We equip stadiums with four-rope flying cameras. The winches, corner pulleys, ropes and control station for our next customer's site exist; we need the flying dolly with its stabilised pan and tilt head.

1. Ten a year. Making cost up to EUR 45,000 each without camera and lens, with up to EUR 8,000 of tooling in all.
2. The pulleys stand on a 250 m square. The dolly flies up to 100 m off centre each way, at 9 m/s and 4.5 m/s², and the picture must stay level.
3. Ropes: aramid, 4 mm, 1.2 kN working pull, 12 kN breaking load, arriving 5 to 50 degrees above level. Two carry a fibre for picture and control. Our crew attaches them on site with hand tools.
4. Camera: 160 x 104 x 117 mm, two 3/8-16 UNC base threads 65 mm apart, B4 lens reaching 262 mm forward; 3.6 kg together. Later packages weigh up to 8 kg with lens.
5. Endless pan; tilt from 80 degrees up to 90 down; 300 degrees/s on both, without visible backlash.
6. Flying mass 30 kg with the 3.6 kg camera. With the lens level, no taller than 1.8 m and inside an 800 mm circle, ropes excluded, to pass the site's hatch.
7. Eight hours on its own supply at 130 W average, recharged on our chargers for lithium-ion packs of 25.2 V nominal.
8. Outdoor use in rain, -10 to +40 °C.
9. It flies over people: everything that hangs needs a second retention. Our emergency stop, sent over the fibre, must cut the drives, and so must a hand stop on the dolly that is reachable with all covers on.
10. The maker is a small builder of camera and motion equipment with machining, sheet metal, welding and assembly. Suppliers offer castings, composites, mouldings, printing, sewn goods, electronics and coatings.

**Design reasoning**

**What a start from the winches does**

The acceleration settles the layout. A dolly hung freely from its top settles at atan(4.5/9.81) = 25 degrees of lean, and swings when the winches stop. So I put the ropes' meeting point at the middle of the height, balance the mass about it, and hang the frame there on a powered two-axis cardan.

Something heavy must then stand above. The supply has to be carried anyway. One pack of 25.2 V and 29 Ah holds 731 Wh, only 5.6 hours at 130 W; two give 1,462 Wh and 11.2 hours. They weigh 8.2 kg, and at 0.57 m above the cardan they give 4.7 kg m. Cradle, camera and lens, estimated at 6.7 kg, give 6.7 x 0.705 = 4.7 kg m below. Packs hung 0.2 m under the cardan would make a lower dolly, but every start would ask 8.2 x 0.77 x 4.5 = 28 N m just to stay plumb. Packs out to the sides don't help the balance and eat into the 800 mm circle. The dolly becomes a tall stack.

For heavier cameras, stainless discs of 240 x 1 mm go on the battery strap. One weighs 0.36 kg and balances 0.34 kg at the tilt axis. One is fitted; an 8 kg package takes 14, and the rods hold 24. The cardan's clamps slide a few millimetres along the frame for the rest.

**A frame with a hole in its middle**

The rope hub occupies the centre, so the structure must pass round it. A single C-shaped side member is lighter, but a head of 14.4 kg with the largest camera puts 14.4 x 9.81 x 0.24 = 34 N m into it. Over the 265 mm from cardan to foot that leans a 35 x 2 mm tube by 0.16 degrees, and the lean changes with each acceleration. Two side bars, 480 mm between centres, cancel it. The cardan's 59 N m peak makes at most 59,000 / 2,750 mm³ = 21 MPa in one bar at its clamp.

A carbon frame would save mass, but its moulds would use up the tooling money. Welding softens heat-treated aluminium and draws the frame. I use sawn 6063 square tube, drilled in a jig, on milled 6061 corner plugs in two halves. The corners are hollow: motor leads and the supply bus run down the left bar, encoder leads and video down the right. The yoke uses the same tube and corners.

The ropes leave at 45 degrees to the bars. At the edge of the flying area I estimate 37 degrees of rope swivel, 13 degrees of hub lean and 17 mm between the nearest rope and a bar. The cardan has 30 degrees each way. Full lean together with full swivel would bring a rope to a bar, so the control station gets the flying area, 100 m off centre each way, as a fixed limit.

**Level without backlash**

The cardan's hard case is a crew that mounts 8 kg and forgets the discs. With the frame leaning 30 degrees at full acceleration, that asks 4.4 x 0.705 x (9.81 x sin 30° + 4.5 x cos 30°) = 27 N m. A 100 W motor gives 0.0265 x 4.9 = 0.13 N m; through 480:1 at 70% that is 43.6 N m, with 59 at peak. A worm gear is cheaper, but 0.1 degree of play moves the picture 0.17 m at 100 m. I buy strain wave actuators, whose own crossed-roller bearing carries one end of each axis. A steel trunnion in a self-aligning bearing carries the other, so twist in the ring doesn't load it.

The ring between the axes is a diamond of four mitred flat bars on four milled corners. A round ring of that 408 mm span would turn most of a plate into chips. Polyurethane buffers end the travel, and an index plunger locks each axis while lens, packs or discs are changed.

**Four ropes, fitted by hand**

A knot or tight eye weakens aramid where it carries the load. Here each rope takes 3.6 turns on a 66 mm groove; at a friction of 0.1 they cut 1,200 N to 1,200 / 9.6 = 125 N at the tail. A clamp presses the turns down with two screws, and a stopper knot lies behind it. The fibre leaves the rope before the drum.

Two crossed pins let each arm follow its rope. Half of the 1.2 kN pull, 8.1 mm from the middle of a fork's cheek to the middle of the half bush, bends the arm's 8 mm pin with 600 x 8.1 / 50 = 97 MPa. At the rope's full 12 kN that is 972 MPa. Common 303 stainless would bend for good, and the pins would be the weak link; 17-4 PH, hardened to yield at 1,170 MPa, springs back.

A rope rising 50 degrees also pulls up on its cross link 26 mm out from the upright pin, and tips it with 12,000 x sin 50° x 0.026 = 239 N m. A link 14 mm tall would see 239,000 / 131 = 1,824 MPa beside its pin hole. So the link has a boss 30 mm tall there, which turns with two bushes on a 10 mm pin. The pin sees 9,830 x 9.2 / 98 = 923 MPa, and the link 9,190 x 16 / 457 = 322 MPa where its tongue leaves the boss. The rope hub's cheeks are 10 mm thick: lifted at its rim, the upper one sees 9,190 x 22 / 600 = 337 MPa, where 7075 yields at about 450. Before the dolly flies over anyone, a pull to 12 kN at 50 degrees must prove the whole rope end. Arms and drums are 7075, anodised; pins and cross links are 17-4 PH.

**The head**

Endless pan needs a slip ring on the axis, which leaves no room there for a motor without a hollow shaft. The pan motor stands 84 mm aside and drives by toothed belt, 24 to 64 teeth after a 30:1 gear, so 80:1 in all. One crossed-roller bearing of 35 x 95 x 15 mm takes weight and tipping; a spaced bearing pair would add height.

The tilt actuator, also 80:1, sits in one cheek of the cradle. Each head axis has 6.3 N m rated, 13 at peak, and 360 degrees/s. If I take 0.3 kg m² for the head, the rated torque reaches 300 degrees/s in 0.25 s. The camera plate slides in slots to balance the tilt; 5 mm of error with 8 kg costs 0.4 N m.

The arms' length comes from the rain cover. Its soft tail sweeps 334 mm about the tilt axis, and the dish above lies at 337 mm. The tail may brush it in wind.

**Rain, wind and ten sets a year**

Injection moulds for the three large covers would far exceed EUR 8,000. They are vacuum-formed, and their walls lean for release, about 5 degrees on the upper shell. The electronics box and switch panel are sintered nylon, without tools. The camera wears a sewn cover of flat laser-cut panels. Housings have drains instead of seals, so the boards are varnished once they are tested, with their sockets masked.

At 9 m/s the covered camera feels roughly 5 N, or 3.5 N m about the cardan. Two crossed plastic fins on top answer with 0.6 x 81 x 1.2 x 0.02 = 1.2 N at 0.75 m each way. The upper shell adds more, and the drives take the rest.

**Putting it together, and getting back in**

Hub, beam and ring are built first, then the pan unit on the bench. The side bars with their corners slide on from left and right and close the frame. The yoke closes round the finished cradle in the same way. Boards, packs and cables follow, then the covers. Two screws free the bowl from the boards, once the fibre lead taped to it is loosened; the pan cover tips and draws out under the cardan. A main switch and stop button sit in a niched panel that fills a notch in the bowl. The button and a contact in the fibre multiplexer both drop the drives' relay.

**Against the brief**

- Cost and tooling: not costed. Sawn tube, formed covers and tool-free nylon serve them, but parts, work and forming tools have to be priced against EUR 45,000 and 8,000 before release.
- Level picture over the area: cardan torque suffices by these sums. The 30 degrees of travel cover the 13 of a balanced dolly; with the discs forgotten the drive also pushes the hub over against its ropes, and that lean has to be worked out. The levelling itself, which hangs on the control, and the rope clearance of 17 mm, or 8 while the pan speeds up or slows down, are to be tested.
- Speed and acceleration: balance and drives are sized for them; to be tested in flight.
- Ropes: hand tools met, with a 3 mm key for the clamp's two M4 screws. The ends rise 5 to 50 degrees from the hub; since the hub leans too, the extremes are to be tested. By these sums pins, links and hub outlast a rope, but the whole rope end and the clamp's grip on a wet rope need a pull test.
- Camera: the 3.6 kg one fits: its threads and the plate's holes are 65 mm apart, and its 117 mm stand under a roof 173 mm above the plate. 8 kg balances on the cardan with 14 discs, but the dolly then flies at about 42 kg. The lens line lies 40 mm beside the pan axis, so the extra 4.4 kg also puts 1.7 N m on the cardan, which no disc removes. In tilt the plate slides only 10 mm each way and not in height, so the balance of an 8 kg package is to be tested.
- Pan and tilt: endless, 90 up, 100 down, 360 degrees/s: met. Backlash is to be tested on the pan belt. The ropes resist twist with only about 20 N m times the sine of the yaw, so the controller takes a second to bring the pan to 300 degrees/s. That asks 0.3 x 5.2 = 1.6 N m, and turns the dolly by 5 degrees, or 9 in the first swing. Up to 70 m off centre the ropes swivel atan(70/125) = 29 degrees, which leaves room for that. At the edge of the flying area it would bring a rope to a side bar: 236 mm from the rope's upright pin to the bar's far side, x sin 9° = 37 mm, against 17. So beyond 70 m the controller takes four seconds to speed the pan up or slow it down. The first swing is then 2.3 degrees and takes 9 mm.
- Mass: missed. My estimate is 33 kg against 30; packs and stiff metal parts are the price of balance and low tooling. Packs 3 kg lighter would leave 1,462 x 5.2 / 8.2 = 927 Wh, only 7.1 hours. So I ask the buyer: can the winches fly 33 kg, or about 42 with an 8 kg package, and the added retention?
- Size: met, 785 + 705 + 117 = 1,607 mm tall, and about 0.7 m across over the slack fibre loop.
- Running time: met at 130 W with the packs' full capacity, 11.2 hours. Eight hours need 71% of it, which is to be tested at -10 °C. With every drive at its rating, 17.7 A, it is 3.3 hours. The packs are lithium-ion of 25.2 V nominal, as the buyer's chargers need; plug and charging current have to be checked against those chargers.
- Rain and temperature: to be tested.
- Second retention: missed in part. Steel wires bridge from each drum to a side bar, and another ties the lens to the cradle. No wire can cross the pan's endless rotation, and with short screws the head would hang on the pan bearing and four M4 threads alone. The slip ring fills the bearing's bore, so the pan pulley is the catch: 101 mm wide, it can't drop through the housing's 74 mm bore. Three M4 studs run from it down through the yoke hub to nuts; the slip ring's leads need the fourth place. The head can fall 2 mm. If frame and yoke give 0.2 mm as they stop it, the largest one's 141 N becomes 2 x 141 x 2.2 / 0.2 = 3,100 N. The two studs that stand opposite each other take nearly all of it, 3,100 / 17.6 = 176 MPa, where plain 4.8 rod yields at 320. Nothing backs up the frame's joints below the cardan, the yoke's joints, the tilt axis, the board tray, the camera supply under the cradle or the covers. Before any flight over people steel wires must run from the side bars to the pan housing and from the yoke hub to the cradle, with a short wire on the board tray, the camera supply and each cover. Their way past the tilt axis, which turns through 190 degrees, and their size for the fall have to be worked out, and so does the snatch on the 2.5 mm wires at the drums and the 1.5 mm one at the lens. All add mass, and the model doesn't have them yet.
- Stops: both are there, wired in series with the relay, and the button is reachable with all covers on. The cut-off itself is to be tested.

design.py (build123d, millimetres) builds the pieces and their assembly, and ends with product, the parts list, where each made piece names the folder of its shop programs. Its other words: bodies: what moves as one, the first standing still; joins: how the copies of a body hold; joints: a tree, each at 0 in the pose drawn; couples: gears, screws, belts and cables; cables: drawn only; order: each copy with the way it comes from, and how far; show: about six seconds of the product at work; stands: false if it is held, hung or bolted down; mounted: what a wall, door or bench holds; part_of: the larger machine; yearly: how many are made in a year; spec: the ratings, loads, sizes and flows of such a product; drives: what moves each axis; tools: tool points with their payload; harnesses: wires and cables with their ends, holds and runs, cut to length. Part 1 of 4:

FILE: design.py
"""Flying dolly of a four-rope stadium camera: rope hub, powered cardan, twin-bar frame, pan and tilt head.

Heights count from the cardan's centre. x runs from side bar to side bar.
On the cradle x runs along the lens, y along the tilt axis to the camera's left, and z up.
"""
from collections import defaultdict
from math import asin, atan2, cos, degrees, hypot, pi, radians, sin, sqrt, tan

from build123d import *


# ---------------------------------------------------------------- pose and ranges
CARDAN_HEIGHT = 895.7  # over the rain cover's mouth, the lowest point
PAN_POSE, TILT_POSE = -20, 33  # the lens from +x, and below level
RING_POSE, HUB_POSE = 7, -4  # the ring about x in the frame, and the hub about y in the ring
CARDAN_RANGE, TILT_UP, TILT_DOWN = 30, 90, 100
HUB_CLOCK = -45  # each side bar stands midway between two ropes
ROPE_POSES = [(18, 23.5), (35.5, 19.5), (11.5, 17.5), (36, 29.5)]  # each rope arm's swivel and rise
# The hub turns and leans with its ropes, so full swivel and full lean never come together. In a square of 250 m, up to 100 m
# off centre each way, the ropes swivel 37 degrees, the cardan leans 13, and the nearest rope passes 17 mm from a side bar, or 8 while the pan speeds up or slows down.
SWIVEL_RANGE, RISE_RANGE = 40, (5, 50)  # the rope ends have no stops

# ---------------------------------------------------------------- screws
PITCH = {3: 0.5, 4: 0.7, 5: 0.8, 6: 1.0, 12: 1.75, 16: 2.0}
CLEAR = {3: 3.4, 4: 4.5, 5: 5.5, 6: 6.6, 16: 16.5}
COUNTERBORE = {4: 8, 5: 9.5, 6: 11}
CAP_HEAD = {3: (5.5, 2.5), 4: (7, 3), 5: (8.5, 4), 6: (10, 5)}  # ISO 4762: head, key
BUTTON_KEY = {3: 2, 4: 2.5, 5: 3}  # ISO 7380
CLINCH_D, STANDOFF_D, STANDOFF_H = 5.4, 4.2, 8
LEAD_IN = 0.5

# ---------------------------------------------------------------- frame and yoke
TUBE, TUBE_WALL, TUBE_EDGE = 35, 2, 1
HALF = TUBE / 2
BAR_X, FRAME_TOP, FRAME_BOTTOM = 240, 475, -300
ARM_Y, YOKE_TOP, ARM_END, TILT_Z = 202.5, -312, -632, -705
BAR_INSIDE, ARM_INSIDE = BAR_X - HALF, ARM_Y - HALF
PLUG, PLUG_LENGTH, PLUG_SCREWS, PLUG_THREAD = 30.6, 45, (8, 36), 8
PLUG_STEP = (TUBE - PLUG) / 2
WAY_WIDTH, WAY_INNER, WAY_OUTER, WAY_CHAMFER, WAY_FLARE = 18.8, 5, 29.5, 24.5, 1.3  # cable way through corners and hub
CORNER_SCREW = 14.5
CABLE_SLOT_X, TOP_SLOT, FOOT_SLOT = 127, (50, 20), (36, 16)
GROMMET_HOLE, GROMMET_BORE, BAR_GROMMET_Z, ARM_GROMMET_Z = 10, 6, 125, -575
CLAMP_THICK, CLAMP_WIDTH, CLAMP_WAIST, CLAMP_HEIGHT, CLAMP_BAND, CLAMP_GAP = 12.5, 55, 44, 76, 14, 0.5
STRAP_PLAY, STRAP_EAR, STRAP_WALL, STRAP_BACK, STRAP_RELIEF = 0.2, 12, 2.5, 5, 3.2
CLAMP_SCREW_X, CLAMP_SCREW_Y = 23.5, (CLAMP_HEIGHT - CLAMP_BAND) / 2
PIVOT_HEAD, PIVOT_THICK, CAP_D, CAP_THICK = 46, 15.5, 55, 16
CAP_SPIGOT, CAP_SCREW_LENGTH, CAP_GROOVE_WIDTH = 12.5, 16, 4.2

# ---------------------------------------------------------------- cardan and tilt axes: a drive at one end, a trunnion at the other
CARDAN_BEARING, TILT_BEARING, BEARING_D = (15, 14), (17, 10), 35  # bore and width: self-aligning 2202-2RS, and 6003-2RS
BEARING_SEAT, BEARING_SHOULDER = BEARING_D - 0.02, 30
FLANGE_D, FLANGE_THICK, FLANGE_CIRCLE, FLANGE_PILOT, SPIGOT_LENGTH, TRUNNION_BORE = 42, 5, 30, 17, 12, 8
BEARING_AT = FLANGE_THICK + 1
CIRCLIP, CIRCLIP_GROOVE = 1, (16.2, 1.1)  # DIN 471, 17 x 1
BLOCK_WIDTH, BLOCK_THICK, BLOCK_DROP, FOOT_SCREW, FOOT_THREAD = 36, 16, 45, 12, 13.5
BLOCK_CORNER, BLOCK_HORN, BRACKET_D = 6.5, (28, 25), 44
STOP_RADIUS, STOP_PIN, STOP_SUNK, BUFFER_D, BUFFER_LENGTH, STOP_FREE = 30, 8, 12, 16, 20, 2
TILT_STOP_RADIUS, TILT_PIN, TILT_PIN_SUNK, TILT_BUFFER_D, TILT_BUFFER_LENGTH = 50, 10, 13, 22, 32
LOCK_AT, LOCK_THREAD, LOCK_HOLE = (0, -30), 12, 6.2
ENCODER_D, ENCODER_LENGTH, ENCODER_SCREWS = 28, 72, [(-23, 0), (23, 0)]

# ---------------------------------------------------------------- drives: strain wave gears, which have no backlash
DRIVE_D, DRIVE_PILOT, DRIVE_SQUARE, DRIVE_FLANGE, DRIVE_SCREW, OUTPUT_THREAD = 42, 56, 66, 5, 26.5, 8
CARDAN_GEAR, HEAD_GEAR = (62, 19), (56, 13)  # housings of sizes 17 and 14, behind their seats
CARDAN_PILOT, CARDAN_CIRCLE, CARDAN_DRIVE_D, CARDAN_GEARHEAD, CARDAN_MOTOR_LENGTH = 48, 54, 32, 52, 56
MOTOR_LENGTH, TILT_ENCODER = 28, 20
CARDAN_MOTOR, HEAD_MOTOR = (0.0265, 4.9, 6.6, 7700), (0.04, 2.8, 5.8, 4860)  # N m per A; rated A; A at the board's limit; rpm
CARDAN_RATIO, PAN_RATIO, TILT_RATIO, EFFICIENCY = 480, 30, 80, 0.7
SHAFT_D, KEY, KEY_LENGTH, KEYWAY_TO = 10, 3, 18, 6.4  # key to DIN 6885

# ---------------------------------------------------------------- cardan
RING_TIP = BAR_INSIDE - CLAMP_THICK - BEARING_AT
RING_FLAT, RING_HEIGHT, RING_BAR, WING_LENGTH, WING_THICK, WING_SCREWS = 40, 16, 10, 68, 10, (23, 61)
RING_SIDE = (RING_TIP - RING_FLAT) * sqrt(2)
BEAM_END = RING_TIP - BLOCK_THICK - BEARING_AT
BEAM_WIDTH, BEAM_THICK, SLEEVE_D = 42, 14, 36
NUT_Z, NUT_D, NUT_HEIGHT, NUT_RIM = 4, 58, 33, (11, 25)
DOWEL, DOWEL_AT, DOWEL_HOLE, DOWEL_DEPTH = (4, 16), [(13, 0)], 4.1, 8.5  # clock the rope hub to the beam

# ---------------------------------------------------------------- rope ends
HUB_D, HUB_CORE, HUB_PIN_R, HUB_WIDTH, HUB_GAP = 80, 36, 30, 50, 30
FORK_WIDTH, FORK_GAP, FORK_DEPTH = 30, 14.4, 30
HUB_Z = NUT_Z + NUT_HEIGHT + HUB_WIDTH / 2
HUB_BOLT, HUB_WASHER, CASTLE_NUT = 170, 3, (13, 19)  # DIN 935: height under the slots, and in all
BOLT_SPLIT, BOLT_SPLIT_AT = 4, HUB_Z + HUB_WIDTH / 2 + BLOCK_DROP + BEAM_THICK + HUB_WASHER + CASTLE_NUT[0] + 2.5
LINK, LINK_SPAN, LINK_END, BUSH = 14, 26, 9, (10, 12)
LINK_BOSS, HUB_BUSH = (20, 29.6), (12, 8)
PIN_D, PIN_HEAD, PIN_WASHER, PIN_SPLIT = 8, (12, 2.5), 1.6, 2
HUB_PIN_D, HUB_PIN_HEAD = 10, 14
PIN_SPLIT_AT, PIN_TAIL = 2.8, 6  # beyond the fork
ROPE_D, ROPE_SHOWN = 4, 1300  # each rope runs on to its winch, 350 m long
ROPE_TURNS, ROPE_SQUEEZE, TAIL_ANGLE, KNOT_D, KNOT_AT = 3.6, 0.4, 16, 9, 18
DRUM_D, DRUM_WIDTH, DRUM_GROOVE, DRUM_BORE, DRUM_X = 70, 22, 66, 62, 80
DRUM_GAP = (ROPE_TURNS + 1) * ROPE_D + 0.2
FIRST_TURN, DRUM_Z = -ROPE_TURNS * ROPE_D / 2, (DRUM_GROOVE + ROPE_D) / 2  # the rope comes in level with the arm's pin
DRUM_FOOT, DRUM_SCREW, DRUM_SCREWS = -22, 5, [(-10, -26.5), (10, -26.5)]
ROPE_ARM_HALF, ROPE_ARM_TIP, ROPE_ARM_WEB, ROPE_ARM_GAP = 7.5, 7.5, 43, DRUM_WIDTH + 0.1
ROPE_ARM_END = DRUM_X + DRUM_SCREWS[1][0] + ROPE_ARM_TIP
TAIL_LEAN = 360 * ROPE_TURNS % 360 - 180  # the clamp sits where the last turn ends, outward of the drum's top
TAIL_CLAMP, TAIL_GAP, TAIL_SCREWS, TAIL_BAR = (16, 36, 5), 2.5, [(0, -13.5), (0, 13.5)], (10, 5)

# ---------------------------------------------------------------- pan drive
ROLLER_BORE, ROLLER_D, ROLLER_WIDTH, ROLLER_INNER_CIRCLE, ROLLER_OUTER_CIRCLE = 35, 95, 15, 45, 83  # RU66
HOUSING_R, HOUSING_END, HOUSING_BORE, EAR_CIRCLE = 56, 62, 74, 140
PAN_SHAFT_D, PAN_SHAFT_BORE, TAB_WAY, TAB_WAY_TO = 58, 16, 5, 11
PAN_TOP = FRAME_BOTTOM + TUBE
PAN_SHAFT_LENGTH = PAN_TOP - ROLLER_WIDTH - YOKE_TOP
BELT_PITCH, BELT_WIDTH, BELT_BACK, BELT_CORD, PULLEY_GROOVE = 5, 9, 1.9, 0.57, (3.1, 2)  # 5MGT, 400 long
PAN_TEETH, MOTOR_TEETH, PAN_CENTRES, BELT_TAKE_UP = 64, 24, 84, 6
PAN_PULLEY_D, MOTOR_PULLEY_D = (round(teeth * BELT_PITCH / pi - 2 * BELT_CORD, 2) for teeth in (PAN_TEETH, MOTOR_TEETH))
PULLEY_FACE, PULLEY_BOSS, PULLEY_HUB, PAN_NOSE = 11, 2, (24, 7), 14
PULLEY_TOP = PULLEY_BOSS + PULLEY_FACE
BRIDGE_POST, BRIDGE_THICK = 25, 5
BRIDGE_TOP = PAN_TOP + BRIDGE_POST + BRIDGE_THICK
SLIP_D, SLIP_CIRCLE, SLIP_BODY, SLIP_ROTOR, READ_HEAD_X = 22, 35, 39, 16, -37
YOKE_HUB_R, YOKE_HUB_END, YOKE_HUB_POCKET, YOKE_HUB_WEB, DISH_CIRCLE = 48, 54, 76, 10, 86

# ---------------------------------------------------------------- covers: rim and shoulder (radius, height), shoulder's radius, crown
SHELL = ((172, 453), (152, 683), 18, 718)
BOWL = ((164, 470), (156, 366), 28, 326)
PAN_COVER = ((155, -303), (146, -186), 18, -152)
COVER_WALL, PAN_COVER_FLAT, NOTCH, NOTCH_CORNER = 2, 5, 37, 3.2
DISH_R, DISH_POST, DISH_HEIGHT, DISH_WALL, DISH_EDGE, DISH_DRAIN = 137, 20, 58, 1.2, 6, 8
DISH_BOTTOM = YOKE_TOP - TUBE - DISH_POST - DISH_WALL
FIN_FOOT, FIN_TIP, FIN_TOP, FIN_CORNER, FIN_THICK, FIN_SCREW = 140, 131, 785, 26, 3, (72, 722)
SHELL_SCREW_Z, BOWL_SCREW_Z, FIBRE_NOTCH, BOWL_DRAIN = 497, 399, (20, 388), 5

# ---------------------------------------------------------------- under the covers
DECK_R, DECK_THICK, TRAY_R, TRAY_THICK, TRAY_POST, TAB_WIDTH, TAB_GAP = 162, 3, 146, 2, 90, 18, 0.5
DECK_TOP, TRAY_TOP = FRAME_TOP + DECK_THICK, FRAME_TOP - TRAY_POST
TRAY_POSTS, ROD_X, ROD_LENGTH, CRUSH_D, CRUSH_WALL = (125, 48), 45, 280, 10, 1.5
LEAD_HOLE_AT, LEAD_HOLE = (-120, 76), 28
TRIM_D, TRIM_THICK, TRIM_FITTED = 240, 1, 1  # each disc balances 0.34 kg at the camera; the rods take 24
PANEL_BEARING, PANEL_R, PANEL_Z, PANEL, PANEL_WALL, PANEL_SCREWS = 45, 146, 424, (74, 44), 3, [(136, -15), (136, 15)]
SWITCH_AT, SWITCH_HOLE, SWITCH_DEPTH, BUTTON_AT, BUTTON_THREAD, BUTTON_DEPTH = (20, 0), (22.2, 30.2), 26, (-16, 0), 16, 26
BATTERY, BATTERY_Y, NEST_THICK, BATTERY_STRAP, STRAP_LIP = (180, 75, 185), 47.5, 6, 120, 22
PAD, PAD_Y = (110, 8, 2.8), 20  # foam, squeezed from 4
STRAP_Z, STRAP_POST_Z = DECK_TOP + BATTERY[2] + PAD[2], DECK_TOP + NEST_THICK + 8.6
MULTIPLEXER, MULTIPLEXER_SCREWS = (130, 52, 28), (50, 16)
BOARD_THICK, SERVO_BOARD, POWER_BOARD, BOARD_MARGIN = 1.6, (92, 62), (140, 80), 4
SERVO_AT, POWER_AT, PAN_BOARD_AT = (52, -68), (0, 76), (0, -98)
TIE_MOUNT, TIE_X, TIE_Y, FOOT_TIE_X = 4, 86, 8, 96
BASE_R, BASE_THICK, COVER_SCREW_R = 151.5, 2, 143

# ---------------------------------------------------------------- cradle
CHEEK_THICK, CHEEK_THREAD, FLOOR_Z, FLOOR_THICK, ROOF_Z, ROOF_THICK = 14, 10, -70, 5, 115, 4
SPACER = 10
TRUNNION_Y = ARM_INSIDE - SPACER
CAGE_Y = TRUNNION_Y - BEARING_AT
CAGE_SCREW_Y = CAGE_Y - CHEEK_THICK / 2
CAGE_BACK, FLOOR_BACK, FLOOR_FRONT, ROOF_FRONT = -120, -150, 5, -62
FLOOR_SCREWS, ROOF_SCREWS = (-105, -58, -11), (-105, -77)
LENS_Y, CAMERA, CAMERA_BASE = -40, (160, 104, 117), -58
CAMERA_SCREWS, CAMERA_THREAD = (-110, -45), (9.525, 25.4 / 16)  # 3/8-16 UNC
PLATE_SIZE, PLATE_X, PLATE_SCREWS = (140, 76), -75, (48, 28)
BOX, BOX_AT, BOX_WALL, BOX_BOSS, LID_THICK = (122, 72, 108), (-89, 54), 2, 9, 2
BOX_GROMMETS = [(x, 94) for x in (-28, -6, 20)]
BOX_SCREWS = (BOX[0] / 2 - 6, BOX[1] / 2 - 6)
CONVERTER, CONVERTER_AT, CONVERTER_SCREWS = (70, 58, 42), (-84, -122), (26, 20)
TALLY_AT, TALLY_HEIGHT = (-92, -10), 84
CHEEK_TIE, TETHER_LUG = (0, -42), (21, -66, -15)
FILTER_KNOBS, INTERFACE, INTERFACE_AT = [(-86, 12), (-58, 12)], (56, 40, 18), (-70, -32)  # on the camera's open side
HOOD, HOOD_BACK, HOOD_FRONT = (160, 112), 216, 262
MOUNT_D, MOUNT_RING, MOUNT_PIN = 54, 76, 31  # B4 breech lock; the lugs inside its ring are left out

# ---------------------------------------------------------------- rain cover: flat panels of coated cloth, with lapped and taped seams
CLOTH, SEAM, SEAM_NOTCH, CREASE, HEM, PEAK, PEAK_LAP = 0.5, 6, 3, 0.3, (6, 1), (35, 134), 10
FASTENER = (50, 12, 5)
ROOF_FASTENERS, FLOOR_FASTENERS = [(-91, -80), (-91, 60)], [(FLOOR_BACK + 6, -56), (FLOOR_BACK + 6, BOX_AT[1])]
CEILING_Z, APRON_Z = ROOF_Z - FASTENER[2] - CLOTH / 2, FLOOR_Z - FLOOR_THICK - FASTENER[2] - CLOTH / 2
CUFF_X, TAIL_TIP = HOOD_FRONT - 16, (-334, -44, 11)
MOUTH = {"A": (-113, -57), "B": (-121, -49), "C": (-121, 52), "D": (-108, 76), "E": (41, 76), "F": (41, -57)}
# The corners along each seam, from the cradle outward: A to F round the lens
SEAMS = {
    "A": [(8, -112, -66), (80, -112, -68), (150, -104, -80), (206, -100, -68)],
    "B": [(8, -146, -36), (76, -144, -38), (152, -141, -34), (204, -124, -34)],
    "C": [(8, -146, 54), (86, -142, 36), (150, -139, 34), (204, -122, 34)],
    "D": [(8, -100, 94), (80, -96, 81), (144, -98, 63), (208, -100, 78)],
    "E": [(8, 24, 94), (80, 16, 76), (150, 14, 60), (206, 24, 72)],
    "F": [(8, 30, -66), (84, 22, -64), (158, 26, -72), (210, 28, -63)],
    "G": [(-128, -126, CEILING_Z), (-188, -106, 101), (-262, -74, 49), TAIL_TIP],
    "H": [(-162, -142, 58), (-200, -140, -3), (-254, -100, -30), TAIL_TIP],
    "I": [(-152, -146, APRON_Z), (-186, -128, -106), (-262, -76, -60), TAIL_TIP],
    "J": [(-132, 160, -112), (-174, 152, -86), (-222, 70, -40), TAIL_TIP],
    "K": [(-128, 126, CEILING_Z), (-184, 108, 96), (-246, 58, 58), TAIL_TIP],
}
FREE_CORNERS = {"D0": (-48, -108, CEILING_Z), "E0": (-48, 92, CEILING_Z), "I0": (-138, -90, APRON_Z), "L0": (-138, 112, APRON_Z), "L1": (-152, 120, APRON_Z),
                "M1": (-128, 132, 66), "M2": (-48, 98, 66), "M3": (-41, 83.5, 60), "M4": (1, 32.5, 52)}
CLOTH_CORNERS = {f"{seam}{k}": Vector(p) for seam, way in SEAMS.items()
                 for k, p in enumerate(way + [(x, *MOUTH[seam]) for x in (CUFF_X, HOOD_FRONT) if seam in MOUTH], 1)}
CLOTH_CORNERS |= {name: Vector(p) for name, p in FREE_CORNERS.items()}
# Each panel's flats, between which it lies in creases. Where two panels meet, the earlier one has the seam allowance
PANELS = {
    "Sleeve chin": "A1 F1 F2, A1 F2 A2, A2 F2 A3, F2 F3 A3, A3 F3 F4, A3 F4 A4, A4 F4 F5, A4 F5 A5, A5 F5 F6 A6",
    "Sleeve jowl": "A1 B1 B2, A1 B2 A2, A2 B2 A3, B2 B3 A3, A3 B3 B4, A3 B4 A4, A4 B4 A5, B4 B5 A5, A5 B5 B6 A6",
    "Sleeve grip side": "B1 C1 B2, C1 C2 B2, B2 C2 B3, C2 C3 B3, B3 C3 C4, B3 C4 B4, B4 C4 C5, B4 C5 B5, B5 C5 C6 B6",
    "Sleeve drive side": "F1 E1 F2, E1 E2 F2, F2 E2 F3, E2 E3 F3, F3 E3 E4, F3 E4 F4, F4 E4 E5, F4 E5 F5, F5 E5 E6 F6",
    "Sleeve shoulder": "D0 D1 C1, C1 D1 D2, C1 D2 C2, C2 D2 D3, C2 D3 C3, C3 D3 C4, D3 D4 C4, C4 D4 C5, D4 D5 C5, C5 D5 D6 C6",
    "Sleeve top": "D0 E0 E1 D1, E0 E1 M4 M3, D1 E1 E2, D1 E2 D2, D2 E2 E3, D2 E3 D3, D3 E3 E4, D3 E4 D4, D4 E4 E5, D4 E5 D5, D5 E5 E6 D6",
    "Tail apron": "I0 L0 L1 I1, I1 L1 I2, L1 J2 I2, L1 J1 J2, I2 J2 I3, J2 J3 I3, I3 J3 I4",
    "Tail flank": "I1 I2 H2, I2 I3 H2, H2 I3 H3, H3 I3 H4",
    "Tail drive side": "J1 K1 J2, K1 K2 J2, J2 K2 J3, K2 K3 J3, J3 K3 K4",
    "Tail shoulder": "G1 H1 G2, H1 H2 G2, G2 H2 G3, H2 H3 G3, G3 H3 G4",
    "Tail top": "D0 E0 K1 G1, K1 E0 M2 M1, G1 K1 K2, G1 K2 G2, G2 K2 K3, G2 K3 G3, G3 K3 G4",
}

UP, DOWN = (Align.CENTER, Align.CENTER, Align.MIN), (Align.CENTER, Align.CENTER, Align.MAX)
CENTRE = [(0, 0)]


# ================================================================ features that many pieces share
def level(z, facing=1):
    """The plane at height z, facing up or down."""
    return Plane((0, 0, z), (1, 0, 0), (0, 0, facing))


def polar(radius, angle):
    return radius * cos(radians(angle)), radius * sin(radians(angle))


def bolt_circle(diameter, count=4, start=45):
    return [polar(diameter / 2, start + 360 * k / count) for k in range(count)]


def corners(x, y, about=(0, 0)):
    return [(about[0] + a * x, about[1] + b * y) for a, b in ((1, 1), (-1, 1), (-1, -1), (1, -1))]


def board_holes(size, about=(0, 0)):
    return corners(size[0] / 2 - BOARD_MARGIN, size[1] / 2 - BOARD_MARGIN, about)


def nearest(sketch, *points):
    return [sketch.vertices().sort_by_distance((*p, 0))[0] for p in points]


def holes(face, points, d, depth):
    with Locations(face), Locations(*points):
        Cylinder(d / 2, depth, align=DOWN, mode=Mode.SUBTRACT)


def tapped(face, points, m, depth):
    """Blind threads, with the tap drill two pitches deeper."""
    holes(face, points, m, depth)
    holes(face, points, m - PITCH[m], depth + 2 * PITCH[m])


def dowel_hole(face):
    holes(face, DOWEL_AT, DOWEL_HOLE, DOWEL_DEPTH)
    with Locations(face.offset(-DOWEL_DEPTH)), Locations(*DOWEL_AT):
        Cone(0, DOWEL_HOLE / 2, 0.3 * DOWEL_HOLE, align=DOWN, mode=Mode.SUBTRACT)


def counterbored(face, points, m, sunk, depth):
    holes(face, points, COUNTERBORE[m], sunk)
    holes(face, points, CLEAR[m], depth)


def seat(face, d, depth, at=(0, 0)):
    """A bore with a lead-in at its mouth."""
    holes(face, [at], d, depth)
    with Locations(face), Locations(at):
        Cone(d / 2, d / 2 + LEAD_IN, LEAD_IN, align=DOWN, mode=Mode.SUBTRACT)


def turned(outside, inside=None):
    """Revolves an outer and an inner profile, both as (diameter, z) with z rising."""
    inside = inside or [(0, outside[0][1]), (0, outside[-1][1])]
    with BuildSketch(Plane.XZ) as half:
        Polygon(*[(d / 2, z) for d, z in outside + inside[::-1]], align=None)
    revolve(half.sketch, Axis.Z)


def stepped(*steps):
    """An outer profile from (diameter, z from, z to), each outside corner chamfered."""
    points = []
    for k, (d, z0, z1) in enumerate(steps):
        below, above = steps[k - 1][0] if k else 0, steps[k + 1][0] if k + 1 < len(steps) else 0
        points += [(d - 2 * LEAD_IN, z0), (d, z0 + LEAD_IN)] if below < d else [(d, z0)]
        points += [(d, z1 - LEAD_IN), (d - 2 * LEAD_IN, z1)] if above < d else [(d, z1)]
    return points


def bore(d, z0, z1):
    return [(d + 2 * LEAD_IN, z0), (d, z0 + LEAD_IN), (d, z1 - LEAD_IN), (d + 2 * LEAD_IN, z1)]


def keyway(width, to):
    Box(to, width, 200, align=(Align.MIN, Align.CENTER, Align.CENTER), mode=Mode.SUBTRACT)


def belt_grooves(teeth, d):
    """The grooves of a toothed pulley."""
    width, depth = PULLEY_GROOVE
    with BuildSketch(level(PULLEY_BOSS)) as grooves, PolarLocations(d / 2, teeth):
        SlotOverall(2 * depth, width)
    extrude(grooves.sketch, PULLEY_FACE, mode=Mode.SUBTRACT)


FLANGE_SCREWS, DRIVE_SCREWS = bolt_circle(FLANGE_CIRCLE, 6, 0), corners(DRIVE_SCREW, DRIVE_SCREW)


def crown_radius(cover):
    _, (shoulder_r, shoulder_z), _, crown = cover
    return (shoulder_r**2 + (crown - shoulder_z) ** 2) / (2 * abs(crown - shoulder_z))


def dome(cover, inset=0):
    """Half section of a cover: a cone, a rounded shoulder and a spherical crown."""
    (_, rim_z), (_, shoulder_z), edge, crown = cover
    way, sphere = 1 if crown > rim_z else -1, crown_radius(cover)
    centre, z = crown - way * sphere, shoulder_z
    for _ in range(4):
        z = centre + way * sqrt((sphere - inset) ** 2 - wall_radius(cover, z, inset) ** 2)
    shoulder, rim = (wall_radius(cover, z, inset), z), (wall_radius(cover, rim_z, inset), rim_z)
    with BuildSketch(Plane.XZ) as half:
        with BuildLine():
            Polyline((0, crown - way * inset), (0, rim_z), rim, shoulder)
            TangentArc((0, crown - way * inset), shoulder, tangent=(1, 0))
        make_face()
        fillet(nearest(half, shoulder), edge - inset)
    return half.sketch


def wall_lean(cover):
    """Degrees by which a cover's wall leans inward as it rises."""
    (rim_r, rim_z), (shoulder_r, shoulder_z) = cover[:2]
    return degrees(atan2((rim_r - shoulder_r) / (shoulder_z - rim_z), 1))


def wall_radius(cover, z, inset=0):
    lean = radians(wall_lean(cover))
    return cover[0][0] - (z - cover[0][1]) * tan(lean) - inset / cos(lean)


def wall_face(cover, z, side):
    """The plane that touches a cover's wall at height z, at the back (1) or the front (-1)."""
    lean = radians(wall_lean(cover))
    return Plane((0, side * wall_radius(cover, z), z), (1, 0, 0), (0, side * cos(lean), sin(lean)))


def cover_tab(cover, screw_z, sheet_z, thick):
    """A tab bent up against a cover's wall: where its bend starts, its angle, its straight length and its hole."""
    angle, outer = 90 + wall_lean(cover), 2 * thick
    face = wall_face(cover, screw_z, 1)
    hole = face.origin - face.z_dir * (COVER_WALL + TAB_GAP)
    along = (hole.Z - sheet_z - outer * (1 - cos(radians(angle)))) / sin(radians(angle))
    return hole.Y - along * cos(radians(angle)) - outer * sin(radians(angle)), angle, along + 9, (along, CLINCH_D)


DECK_TAB = cover_tab(SHELL, SHELL_SCREW_Z, FRAME_TOP, DECK_THICK)
TRAY_TAB = cover_tab(BOWL, BOWL_SCREW_Z, TRAY_TOP - TRAY_THICK, TRAY_THICK)
STRAP_TAB = (BATTERY_Y + BATTERY[1] / 2 - 2, 90, STRAP_LIP - 2 * DECK_THICK, None)


def bent_tabs(tab, thick, width):
    """Two flanges at +y and -y, bent up on an inner radius of one thickness."""
    start, angle, length, hole = tab
    for side in (1, -1):
        root = Plane((0, side * start, thick / 2), (1, 0, 0), (0, side, 0)) * Face.make_rect(width, thick)
        hinge = Axis((0, side * start, 2 * thick), (side, 0, 0))
        way = Vector(0, side * cos(radians(angle)), sin(radians(angle)))
        revolve(root, hinge, angle)
        extrude(root.rotate(hinge, angle), length, dir=way)
        if hole:
            face = Plane(root.rotate(hinge, angle).center() + way * hole[0], (1, 0, 0), way.cross(Vector(1, 0, 0)))
            holes(face.offset(thick), CENTRE, hole[1], 2 * thick)


def tab_reliefs(tab, thick):
    """Frees the two tabs of a round sheet, with a relief beside each."""
    for turn in (0, 180):
        with Locations(Rot(0, 0, turn) * Pos(0, tab[0] + 20)):
            Rectangle(TAB_WIDTH, 40, mode=Mode.SUBTRACT)
            with GridLocations(TAB_WIDTH + 4, 0, 2, 1):
                SlotOverall(44 + 2 * thick, 4, rotation=90, mode=Mode.SUBTRACT)


def pierce(points, d):
    with Locations(*points):
        Circle(d / 2, mode=Mode.SUBTRACT)


# ================================================================ frame and yoke
# Tubes: length along x, and the faces of their grommet holes
TUBES = {"Side bar": (FRAME_TOP - FRAME_BOTTOM - 2 * TUBE, [Plane((BAR_GROMMET_Z - PAN_TOP, 0, HALF))]),
         "Top bar": (2 * BAR_INSIDE, []),
         "Foot tube": (BAR_INSIDE - HOUSING_END, []),
         "Bridge tube": (ARM_INSIDE - YOKE_HUB_END, []),
         "Drive arm": (YOKE_TOP - TUBE - ARM_END, []),
         "Cable arm": (YOKE_TOP - TUBE - ARM_END, [Plane((ARM_GROMMET_Z - ARM_END, HALF, 0), z_dir=(0, 1, 0))])}


def plug_screws(length):
    return [x for s in PLUG_SCREWS for x in (s, length - s)]


def square_tube(name):
    length, grommets = TUBES[name]
    with BuildPart() as part:
        with BuildSketch(Plane.YZ):
            RectangleRounded(TUBE, TUBE, TUBE_EDGE)
            Rectangle(TUBE - 2 * TUBE_WALL, TUBE - 2 * TUBE_WALL, mode=Mode.SUBTRACT)
        extrude(amount=length)
        holes(Plane.XZ.offset(HALF), [(x, 0) for x in plug_screws(length)], CLEAR[4], TUBE)
        for face in grommets:
            holes(face, CENTRE, GROMMET_HOLE, TUBE_WALL)
    return part.part


def make_side_bar():
    return square_tube("Side bar")


def make_bridge_tube():
    return square_tube("Bridge tube")


def make_drive_arm():
    return square_tube("Drive arm")


def make_cable_arm():
    return square_tube("Cable arm")


def make_top_bar():
    rods = [(BAR_INSIDE - ROD_X, 0), (BAR_INSIDE + ROD_X, 0)]
    with BuildPart() as part:
        add(square_tube("Top bar"))
        with BuildSketch(level(-HALF)), Locations((BAR_INSIDE - CABLE_SLOT_X, 0), (BAR_INSIDE + CABLE_SLOT_X, 0)):
            SlotOverall(*TOP_SLOT)
        extrude(amount=TUBE_WALL, mode=Mode.SUBTRACT)
        holes(level(HALF), rods, CRUSH_D + 0.2, TUBE_WALL)
        holes(level(HALF), rods, CLEAR[6], TUBE)
    return part.part


def make_foot_tube():
    with BuildPart() as part:
        add(square_tube("Foot tube"))
        with BuildSketch(level(HALF)), Locations((CABLE_SLOT_X - HOUSING_END, 0)):
            SlotOverall(*FOOT_SLOT)
        extrude(amount=-TUBE_WALL, mode=Mode.SUBTRACT)
    return part.part


def corner_half():
    """Half of a frame corner, split at z = 0; its plugs point along -x and -y, and cables run through it."""
    near, far, end = PLUG_STEP, TUBE - PLUG_STEP, -PLUG_LENGTH
    with BuildPart() as part:
        with BuildSketch() as outline:
            Polygon((far, near), (near, far), (end, far), (end, near), (near, near), (near, end), (far, end), align=None)
            fillet(nearest(outline, (near, near)), 2.75)
            chamfer(nearest(outline, (end, far), (end, near), (near, end), (far, end)), 1)
        extrude(amount=HALF)
        with BuildSketch(level(HALF)):
            Polygon((0, 0), (0, TUBE), (end, TUBE), (end, end), (TUBE, end), (TUBE, 0), align=None)
        extrude(amount=-PLUG_STEP, mode=Mode.SUBTRACT)
        knee = WAY_CHAMFER - WAY_OUTER
        with BuildSketch() as way:
            leg = [(knee, WAY_OUTER), (end + 14, WAY_OUTER), (end, WAY_OUTER + WAY_FLARE), (end, WAY_INNER)]
            Polygon(*leg, (WAY_INNER, WAY_INNER), *[(y, x) for x, y in leg[::-1]], align=None)
            fillet(nearest(way, (WAY_OUTER, knee), (knee, WAY_OUTER), (WAY_INNER, WAY_INNER)), 8)
        extrude(amount=WAY_WIDTH / 2, mode=Mode.SUBTRACT)
        with BuildSketch():  # eases the cables into each mouth
            for at, turn in (((end, HALF), 0), ((HALF, end), 90)):
                with Locations(at):
                    RectangleRounded(10, 23, 3, rotation=turn)
        extrude(amount=WAY_WIDTH / 2 + 3, mode=Mode.SUBTRACT)
        holes(level(HALF), [p for s in PLUG_SCREWS for p in ((-s, HALF), (HALF, -s))], 4, HALF)
    return part.part


def make_corner_front():
    with BuildPart() as part:
        add(corner_half())
        holes(level(HALF), [(CORNER_SCREW, CORNER_SCREW)], CLEAR[3], HALF)
    return part.part


def make_corner_back():
    with BuildPart() as part:
        add(corner_half())
        tapped(level(0, -1), [(CORNER_SCREW, -CORNER_SCREW)], 3, 8.5)
    return part.part


CLAMP_SCREWS = corners(CLAMP_SCREW_X, CLAMP_SCREW_Y)
STRAP_FACE, STRAP_HOLES = Plane((0, TUBE + STRAP_BACK, CLAMP_BAND / 2), (1, 0, 0), (0, 1, 0)), [(-CLAMP_SCREW_X, 0), (CLAMP_SCREW_X, 0)]


def make_bar_clamp():
    """Carries a trunnion or a drive's output on z = 0; two straps draw it against the side bar."""
    with BuildPart() as part:
        with BuildSketch():
            RectangleRounded(CLAMP_WIDTH, CLAMP_HEIGHT, 3)
            with GridLocations(CLAMP_WAIST + CLAMP_WIDTH, 0, 2, 1):
                RectangleRounded(CLAMP_WIDTH, CLAMP_HEIGHT - 2 * CLAMP_BAND, 9, mode=Mode.SUBTRACT)
            pierce(CLAMP_SCREWS, 4)
        extrude(amount=-CLAMP_THICK)
        seat(level(0), FLANGE_PILOT, CLAMP_THICK)
        counterbored(level(-CLAMP_THICK, -1), FLANGE_SCREWS, 5, CLAMP_THICK - 7, CLAMP_THICK)
        holes(level(0), [(0, STOP_RADIUS)], STOP_PIN, CLAMP_THICK)
        holes(level(0), [LOCK_AT], LOCK_HOLE, CLAMP_THICK)
    return part.part


def make_clamp_strap():
    """Lies close round the side bar, whose inner face is y = 0. Its ends stay short of the clamp, so that its two screws, at 2 N m, squeeze the bar."""
    inside = HALF + STRAP_PLAY
    half = [(CLAMP_WIDTH / 2 - STRAP_PLAY, CLAMP_GAP), (CLAMP_WIDTH / 2 - STRAP_PLAY, STRAP_EAR), (HALF + STRAP_WALL, TUBE + STRAP_BACK)]
    with BuildPart() as part:
        with BuildSketch() as outline:
            Polygon(*half, *[(-x, y) for x, y in half[::-1]], align=None)
            fillet(outline.vertices().group_by(Axis.Y)[-1], 6)
            Rectangle(2 * inside, 2 * TUBE - STRAP_RELIEF, mode=Mode.SUBTRACT)
            with Locations((0, TUBE - STRAP_RELIEF / 2)):  # corners relieved sideways, so that the back bears over the bar's side walls
                SlotCenterToCenter(TUBE - 2 * TUBE_EDGE, STRAP_RELIEF, mode=Mode.SUBTRACT)
        extrude(amount=CLAMP_BAND)
        counterbored(STRAP_FACE, STRAP_HOLES, 4, TUBE + STRAP_BACK - STRAP_EAR, TUBE + STRAP_BACK)
    return part.part


PIVOT_DROP = ARM_END - TILT_Z
PIVOT_PLUG_FACES = [Plane((side * PLUG / 2, PIVOT_DROP, -HALF), (0, 1, 0), (side, 0, 0)) for side in (1, -1)]
CAP_SCREW_FACE = Plane((0, -PIVOT_HEAD / 2, -PIVOT_THICK / 2), (1, 0, 0), (0, -1, 0))


def make_pivot_block():
    """Plugs into a yoke arm and carries one end of the tilt axis; z = 0 is the arm's inner face."""
    top = PIVOT_DROP + PLUG_LENGTH
    with BuildPart() as part:
        with BuildSketch() as outline:
            Circle(PIVOT_HEAD / 2)
            Rectangle(PLUG, top, align=(Align.CENTER, Align.MIN))
            fillet(nearest(outline, (PLUG / 2, 17), (-PLUG / 2, 17)), 12)
            chamfer(nearest(outline, (PLUG / 2, top), (-PLUG / 2, top)), 1)
        extrude(amount=PLUG_STEP - TUBE)
        with Locations((0, PIVOT_DROP, 0)):
            Box(TUBE, PLUG_LENGTH, PLUG_STEP, align=(Align.CENTER, Align.MIN, Align.MAX), mode=Mode.SUBTRACT)
        with Locations((0, PIVOT_DROP - 4, -PIVOT_THICK)):
            Box(2 * TUBE, top, TUBE, align=(Align.CENTER, Align.MAX, Align.MAX), mode=Mode.SUBTRACT)
        with BuildSketch(), Locations((0, 43)):
            SlotOverall(38, 15, rotation=90)
        extrude(amount=-PIVOT_THICK, mode=Mode.SUBTRACT)
        with BuildSketch(), Locations((0, top)):
            RectangleRounded(WAY_WIDTH, 2 * PLUG_LENGTH + 2, 6.5)
        extrude(amount=-TUBE, mode=Mode.SUBTRACT)
        seat(level(0), FLANGE_PILOT, PIVOT_THICK)
        counterbored(level(-PIVOT_THICK, -1), FLANGE_SCREWS, 5, PIVOT_THICK - 10, PIVOT_THICK)
        for face in PIVOT_PLUG_FACES:
            tapped(face, [(s, 0) for s in PLUG_SCREWS], 4, PLUG_THREAD)
        holes(CAP_SCREW_FACE, CENTRE, 4, PIVOT_HEAD / 2)
    return part.part


PIVOT_CAP = stepped((FLANGE_PILOT + 0.08, -CAP_SPIGOT, 0), (CAP_D, 0, CAP_THICK))
CAP_GROOVE = (PIVOT_HEAD - 2 * CAP_SCREW_LENGTH, -(PIVOT_THICK + CAP_GROOVE_WIDTH) / 2, -(PIVOT_THICK - CAP_GROOVE_WIDTH) / 2)


def make_pivot_cap():
    """Covers the screws of the tilt drive's output. A set screw in its groove keeps it on when the cold loosens its fit."""
    d, z0, z1 = CAP_GROOVE
    with BuildPart() as part:
        turned(PIVOT_CAP)
        with BuildSketch(level(z0)):
            Circle(d)
            pierce(CENTRE, d)
        extrude(amount=z1 - z0, mode=Mode.SUBTRACT)
    return part.part


# ================================================================ cardan
SPIGOT_AND_FLANGE = (FLANGE_PILOT - 0.02, -SPIGOT_LENGTH, 0), (FLANGE_D, 0, FLANGE_THICK)
JOURNAL_END, CIRCLIP_AT = BEARING_AT + CARDAN_BEARING[1] + 1, BEARING_AT + CHEEK_THICK
FOOT_FACE, FOOT_HOLES = Plane((0, -BLOCK_DROP, BLOCK_THICK / 2), (1, 0, 0), (0, -1, 0)), [(-FOOT_SCREW, 0), (FOOT_SCREW, 0)]


def trunnion_profile(journal, start, end):
    return stepped(*SPIGOT_AND_FLANGE, (journal + 4, FLANGE_THICK, start), (journal, start, end)), bore(TRUNNION_BORE, -SPIGOT_LENGTH, end)


TRUNNION = trunnion_profile(CARDAN_BEARING[0], BEARING_AT, JOURNAL_END)
TILT_TRUNNION = trunnion_profile(TILT_BEARING[0], CIRCLIP_AT - TILT_BEARING[1], CIRCLIP_AT + 4)
TILT_GROOVE = (CIRCLIP_GROOVE[0], CIRCLIP_AT, CIRCLIP_AT + CIRCLIP_GROOVE[1])


def make_trunnion():
    with BuildPart() as part:
        turned(*TRUNNION)
        holes(level(FLANGE_THICK), FLANGE_SCREWS, 5, FLANGE_THICK)
    return part.part


def make_tilt_trunnion():
    """Its circlip ties the yoke's two arms together through the cradle."""
    d, z0, z1 = TILT_GROOVE
    with BuildPart() as part:
        turned(*TILT_TRUNNION)
        holes(level(FLANGE_THICK), FLANGE_SCREWS, 5, FLANGE_THICK)
        with BuildSketch(level(z0)):
            Circle(d)
            pierce(CENTRE, d)
        extrude(amount=z1 - z0, mode=Mode.SUBTRACT)
    return part.part


CARDAN_SCREWS = bolt_circle(CARDAN_CIRCLE, 8, 0)


def block_outline(head_d, finger=0):
    """A round head on the neck that all the cardan's blocks stand on; a finger on top carries the stop pin."""
    with BuildSketch() as outline:
        Circle(head_d / 2)
        Rectangle(BLOCK_WIDTH, BLOCK_DROP, align=(Align.CENTER, Align.MAX))
        if finger:
            SlotCenterPoint((0, STOP_RADIUS / 2), (0, STOP_RADIUS), finger)
        fillet([v for v in outline.vertices() if abs(hypot(v.X, v.Y) - head_d / 2) < 0.01 and abs(v.Y) > 1], BLOCK_CORNER)
    return outline.sketch


def make_drive_block():
    """The drive's nose goes in from the back. Its own cross roller bearing carries this end of the axis."""
    with BuildPart() as part:
        extrude(block_outline(CARDAN_GEAR[0]), BLOCK_THICK)
        seat(level(BLOCK_THICK), CARDAN_PILOT, BLOCK_THICK)
        tapped(level(BLOCK_THICK), CARDAN_SCREWS, 3, 7.5)
        tapped(FOOT_FACE, FOOT_HOLES, 6, FOOT_THREAD)
    return part.part


def make_bearing_block():
    """The bearing goes in from z = 0; encoder and lock sit on the other face. The stop buffer swings between the two horns."""
    swing = CARDAN_RANGE + STOP_FREE
    half = [(BLOCK_WIDTH / 2, -BLOCK_DROP), (BLOCK_WIDTH / 2, -18), (BLOCK_HORN[0], -5), BLOCK_HORN]
    with BuildPart() as part:
        with BuildSketch() as outline:
            Polygon(*half, *[(-x, y) for x, y in half[::-1]], align=None)
            fillet(outline.vertices().filter_by_position(Axis.Y, 1 - BLOCK_DROP, 0), BLOCK_CORNER)
            fillet(outline.vertices().group_by(Axis.Y)[-1], 2)
            SlotArc(Edge.make_circle(STOP_RADIUS, start_angle=90 - swing, end_angle=90 + swing), BUFFER_D, mode=Mode.SUBTRACT)
        extrude(amount=BLOCK_THICK)
        seat(level(0, -1), BEARING_SEAT, CARDAN_BEARING[1])
        seat(level(BLOCK_THICK), BEARING_SHOULDER, BLOCK_THICK)
        holes(level(BLOCK_THICK), [LOCK_AT], LOCK_THREAD, BLOCK_THICK)
        tapped(level(BLOCK_THICK), ENCODER_SCREWS, 4, 8.5)
        tapped(FOOT_FACE, FOOT_HOLES, 6, FOOT_THREAD)
    return part.part


def make_trunnion_bracket():
    with BuildPart() as part:
        extrude(block_outline(BRACKET_D, BUFFER_D), BLOCK_THICK)
        seat(level(BLOCK_THICK), FLANGE_PILOT, BLOCK_THICK)
        counterbored(level(0, -1), FLANGE_SCREWS, 5, BLOCK_THICK - 7, BLOCK_THICK)
        holes(level(BLOCK_THICK), [(0, STOP_RADIUS)], STOP_PIN, BLOCK_THICK)
        holes(level(BLOCK_THICK), [LOCK_AT], LOCK_HOLE, BLOCK_THICK)
        tapped(FOOT_FACE, FOOT_HOLES, 6, FOOT_THREAD)
    return part.part


def wing_face(side):
    """The slanted face of a ring corner on which a ring bar lies; its x runs along the bar."""
    return Plane((0, side * RING_FLAT, RING_HEIGHT / 2), (-1, side, 0), (1, side, 0))


def make_ring_corner():
    """Its outer face is x = 0."""
    run, thick = WING_LENGTH / sqrt(2), WING_THICK / sqrt(2)
    half = [(0, RING_FLAT), (-run, RING_FLAT + run), (-run - thick, RING_FLAT + run - thick), (-BLOCK_THICK, RING_FLAT + BLOCK_THICK - 2 * thick)]
    with BuildPart() as part:
        with BuildSketch() as outline:
            Polygon(*half, *[(x, -y) for x, y in half[::-1]], align=None)
            fillet(nearest(outline, half[3], (half[3][0], -half[3][1])), 7)
        extrude(amount=RING_HEIGHT)
        counterbored(level(0, -1), [(-BLOCK_THICK / 2, y) for y in (-FOOT_SCREW, FOOT_SCREW)], 6, 6.5, RING_HEIGHT)
        for side in (1, -1):
            holes(wing_face(side), [(s, 0) for s in WING_SCREWS], 5, WING_THICK)
    return part.part


RING_BAR_HOLES = [(side * (RING_SIDE / 2 - s), 0) for side in (1, -1) for s in WING_SCREWS]


def make_ring_bar():
    """Mitred flat bar; z = 0 lies on the corners."""
    with BuildPart() as part:
        with BuildSketch(Plane.XZ):
            Trapezoid(RING_SIDE, RING_BAR, 45, align=(Align.CENTER, Align.MIN))
        extrude(amount=RING_HEIGHT / 2, both=True)
        holes(level(RING_BAR), RING_BAR_HOLES, CLEAR[5], RING_BAR)
    return part.part


BEAM_SCREWS = corners(BEAM_END - BLOCK_THICK / 2, FOOT_SCREW)


def make_beam():
    with BuildPart() as part:
        with BuildSketch():
            RectangleRounded(2 * BEAM_END, BEAM_WIDTH, 2)
            with GridLocations(184, 0, 2, 1):
                SlotOverall(116, 20, mode=Mode.SUBTRACT)
            pierce(CENTRE, CLEAR[16])
            pierce(BEAM_SCREWS, CLEAR[6])
        extrude(amount=BEAM_THICK)
        holes(level(BEAM_THICK), DOWEL_AT, DOWEL_HOLE, DOWEL_DEPTH)
    return part.part


POST_SLEEVE = (stepped((SLEEVE_D, 0, NUT_Z + BLOCK_DROP)), bore(CLEAR[16], 0, NUT_Z + BLOCK_DROP))
HUB_NUT = (stepped((40, 0, NUT_RIM[0]), (NUT_D, *NUT_RIM), (SLEEVE_D, NUT_RIM[1], NUT_HEIGHT)), bore(16, 0, NUT_HEIGHT))


def end_faces(profile):
    return level(profile[0][0][1], -1), level(profile[0][-1][1])


def dowelled(profile):
    with BuildPart() as part:
        turned(*profile)
        for face in end_faces(profile):
            dowel_hole(face)
    return part.part


def make_post_sleeve():
    return dowelled(POST_SLEEVE)


def make_hub_nut():
    """The red nut, knurled on its rim. The bolt is screwed down through it, and locks the rope hub on it."""
    return dowelled(HUB_NUT)


# ================================================================ rope ends
def spool(d, core, hole, width, groove):
    side, gap = width / 2, groove / 2
    return [(d - 2 * LEAD_IN, -side), (d, LEAD_IN - side), (d, -gap), (core, -gap), (core, gap), (d, gap), (d, side - LEAD_IN), (d - 2 * LEAD_IN, side)], bore(hole, -side, side)


ROPE_HUB, ROPE_DRUM = spool(HUB_D, HUB_CORE, CLEAR[16], HUB_WIDTH, HUB_GAP), spool(DRUM_D, DRUM_GROOVE, DRUM_BORE, DRUM_WIDTH, DRUM_GAP)

HUB_PINS = bolt_circle(2 * HUB_PIN_R, start=HUB_CLOCK)
LINK_EYE = Plane((LINK_SPAN, -LINK / 2, 0), (1, 0, 0), (0, -1, 0))
PIVOT_PIN = stepped((PIN_D - 0.04, -FORK_WIDTH - PIN_TAIL, 0), (PIN_HEAD[0], 0, PIN_HEAD[1]))
HUB_PIN = stepped((PIN_D - 0.04, -HUB_WIDTH - PIN_TAIL, 0.3 - HUB_WIDTH), (HUB_PIN_D - 0.04, 0.3 - HUB_WIDTH, 0), (HUB_PIN_HEAD, 0, PIN_HEAD[1]))
TAIL_CLAMP_TOP = DRUM_D / 2 + TAIL_GAP + TAIL_CLAMP[2]


def make_rope_hub():
    with BuildPart() as part:
        turned(*ROPE_HUB)
        holes(level(HUB_WIDTH / 2), HUB_PINS, HUB_PIN_D, HUB_WIDTH)
        dowel_hole(level(-HUB_WIDTH / 2, -1))
    return part.part


def make_cross_link():
    """Its tall boss keeps a steep rope from tipping it on the hub's pin; its tongue goes into the rope arm's fork."""
    d, height = LINK_BOSS
    with BuildPart() as part:
        Cylinder(d / 2, height)
        Box(LINK_SPAN + LINK_END, LINK, LINK, align=(Align.MIN, Align.CENTER, Align.CENTER))
        holes(level(height / 2), CENTRE, HUB_BUSH[0], height)
        holes(LINK_EYE, CENTRE, BUSH[0], LINK)
    return part.part


def pin_split_face(width):
    """Where the split pin enters a pin that passes through a fork of that width."""
    return Plane((PIN_D / 2, 0, -width - PIN_SPLIT_AT), (0, 1, 0), (1, 0, 0))


def make_pivot_pin():
    with BuildPart() as part:
        turned(PIVOT_PIN)
        holes(pin_split_face(FORK_WIDTH), CENTRE, PIN_SPLIT, PIN_D)
    return part.part


def make_hub_pin():
    """Its tail is turned down to take the same washer and split pin as a pivot pin."""
    with BuildPart() as part:
        turned(HUB_PIN)
        holes(pin_split_face(HUB_WIDTH), CENTRE, PIN_SPLIT, PIN_D)
    return part.part


ARM_HOLES = [(DRUM_X + x, DRUM_Z + z) for x, z in DRUM_SCREWS]
DRUM_SIDES = [(level(side * DRUM_WIDTH / 2, side), [(x, side * y) for x, y in DRUM_SCREWS]) for side in (1, -1)]
TAIL_BAR_TOP = sqrt(DRUM_BORE**2 - TAIL_BAR[0] ** 2) / 2


def make_rope_arm():
    """Forked at both ends: for the cross link, and for the drum's foot."""
    with BuildPart() as part:
        with BuildSketch(Plane.XZ) as side:
            (x, z), tip = ARM_HOLES[1], ROPE_ARM_TIP
            knees = [(FORK_DEPTH / 2, -ROPE_ARM_HALF), (DRUM_X, z - tip), (ARM_HOLES[0][0] - tip, z + tip), (ROPE_ARM_WEB, ROPE_ARM_HALF)]
            Polygon((0, -ROPE_ARM_HALF), *knees[:2], (x, z - tip), (x, z + tip), *knees[2:], (0, ROPE_ARM_HALF), align=None)
            fillet(nearest(side, *knees), 20)
            Circle(ROPE_ARM_HALF)
            with Locations((x, z)):
                Circle(tip)
            pierce(CENTRE, PIN_D)
            pierce(ARM_HOLES, CLEAR[DRUM_SCREW])
        extrude(amount=FORK_WIDTH / 2, both=True)
        with BuildSketch():
            SlotOverall(2 * FORK_DEPTH, FORK_GAP)
            with Locations((ROPE_ARM_END, 0)):
                SlotOverall(2 * (ROPE_ARM_END - ROPE_ARM_WEB), ROPE_ARM_GAP)
        extrude(amount=DRUM_Z, both=True, mode=Mode.SUBTRACT)
    return part.part


def make_rope_drum():
    """A thin open ring with two lips. Its foot is left thick for the screws that come through the arm's cheeks."""
    with BuildPart() as part:
        turned(ROPE_DRUM[0])
        with BuildSketch() as opening:
            Circle(DRUM_BORE / 2)
            split(bisect_by=Plane((0, DRUM_FOOT, 0), z_dir=(0, 1, 0)))
            fillet(opening.vertices().group_by(Axis.Y)[0], 8)
        extrude(amount=DRUM_WIDTH, both=True, mode=Mode.SUBTRACT)
        holes(level(DRUM_WIDTH / 2), DRUM_SCREWS, DRUM_SCREW, DRUM_WIDTH)
    return part.part


def make_tail_clamp():
    """Its origin is the drum's axis. The tongue presses all four turns into the groove, and the ears stay clear of the lips.

    With 3 N m on each screw the rope slips at 6.7 kN at a friction of 0.1 (3.8 kN at 0.08), and then its stopper knot comes up against the tongue.
    """
    with BuildPart() as part:
        with BuildSketch(Plane.XZ):
            with Locations((0, TAIL_CLAMP_TOP)):
                Rectangle(TAIL_CLAMP[0], DRUM_D / 2, align=(Align.CENTER, Align.MAX))
            pierce(CENTRE, DRUM_GROOVE + 2 * (ROPE_D - ROPE_SQUEEZE))
        extrude(amount=DRUM_GAP / 2 - 0.2, both=True)
        fillet(part.edges().filter_by(Axis.Y).group_by(Axis.Z)[0], 1)
        with Locations((0, 0, TAIL_CLAMP_TOP)):
            Box(*TAIL_CLAMP, align=DOWN)
        holes(level(TAIL_CLAMP_TOP), TAIL_SCREWS, CLEAR[4], TAIL_CLAMP[2])
    return part.part


def make_tail_bar():
    """Lies across the inside of the drum, and takes the tail clamp's screws, which pass on both sides of it."""
    with BuildPart() as part:
        Box(TAIL_BAR[0], TAIL_CLAMP[1], TAIL_BAR[1], align=DOWN)
        holes(level(0), TAIL_SCREWS, 4, TAIL_BAR[1])
    return part.part


def make_rope_turns():
    """The rope's end on its drum."""
    top, radius, halves = ROPE_TURNS * ROPE_D, ROPE_D / 2 - 0.02, round(2 * ROPE_TURNS)
    with BuildPart() as part:
        with BuildLine() as way:
            for half in range(halves):
                add(Rot(0, 0, 360 * ROPE_TURNS * half / halves) * Edge.make_helix(ROPE_D, top / halves, DRUM_Z, center=(0, 0, half * top / halves)))
        with BuildSketch(Plane.XZ), Locations((DRUM_Z, 0)):
            Circle(radius)
        sweep(path=way.wire(), is_frenet=True)
        with BuildSketch(Plane.XZ.rotated((0, 0, TAIL_LEAN - 1))), Locations((-DRUM_Z, top)):
            Circle(radius - 0.05)
        revolve(axis=Axis.Z, revolution_arc=TAIL_ANGLE + 2)
        with Locations(Rot(0, 0, TAIL_LEAN + TAIL_ANGLE) * Plane((-DRUM_Z, 0, top), (1, 0, 0), (0, -1, 0)).location):
            Cylinder(radius - 0.1, KNOT_AT + KNOT_D + 5, align=UP)
            with Locations((0, 0, KNOT_AT)):
                Sphere(KNOT_D / 2)
    return part.part


# ================================================================ pan and tilt drives
PLUG_FACES = [Plane((0, side * PLUG / 2, HALF), (1, 0, 0), (0, side, 0)) for side in (1, -1)]


def plug_holes(end):
    return [(way * (end + s), 0) for way in (1, -1) for s in PLUG_SCREWS]


def two_plugs(end):
    """Steps the stubs of a housing down to plugs beyond x = +-end, and taps them."""
    for z in (0, TUBE - PLUG_STEP):
        with Locations((end + PLUG_LENGTH, 0, z), (-end - PLUG_LENGTH, 0, z)):
            Box(2 * PLUG_LENGTH, 2 * TUBE, PLUG_STEP, align=UP, mode=Mode.SUBTRACT)
    for face in PLUG_FACES:
        tapped(face, plug_holes(end), 4, PLUG_THREAD)


def round_with_stubs(radius, end, ears=0):
    with BuildSketch() as outline:
        Rectangle(2 * (end + PLUG_LENGTH), PLUG)
        chamfer(outline.vertices(), 1)
        Circle(radius)
        for turn in (45, -45) if ears else ():
            SlotCenterToCenter(ears, 14, rotation=turn)
        fillet([v for v in outline.vertices() if abs(hypot(v.X, v.Y) - radius) < 0.01], 6.5)
    return outline.sketch


def make_pan_housing():
    with BuildPart() as part:
        extrude(round_with_stubs(HOUSING_R, HOUSING_END, EAR_CIRCLE), TUBE)
        two_plugs(HOUSING_END)
        with BuildSketch(), GridLocations(2 * HOUSING_END + PLUG_LENGTH, 0, 2, 1):
            RectangleRounded(PLUG_LENGTH + 20, WAY_WIDTH, 8.5)
        extrude(amount=TUBE - 2 * PLUG_STEP - 1, mode=Mode.SUBTRACT)
        seat(level(TUBE), ROLLER_D, ROLLER_WIDTH)
        holes(level(TUBE), CENTRE, HOUSING_BORE, TUBE)
        tapped(level(TUBE - ROLLER_WIDTH), bolt_circle(ROLLER_OUTER_CIRCLE, 8), 4, 11)
        for face in (level(TUBE), level(0, -1)):
            tapped(face, bolt_circle(EAR_CIRCLE), 4, 9.5)
    return part.part
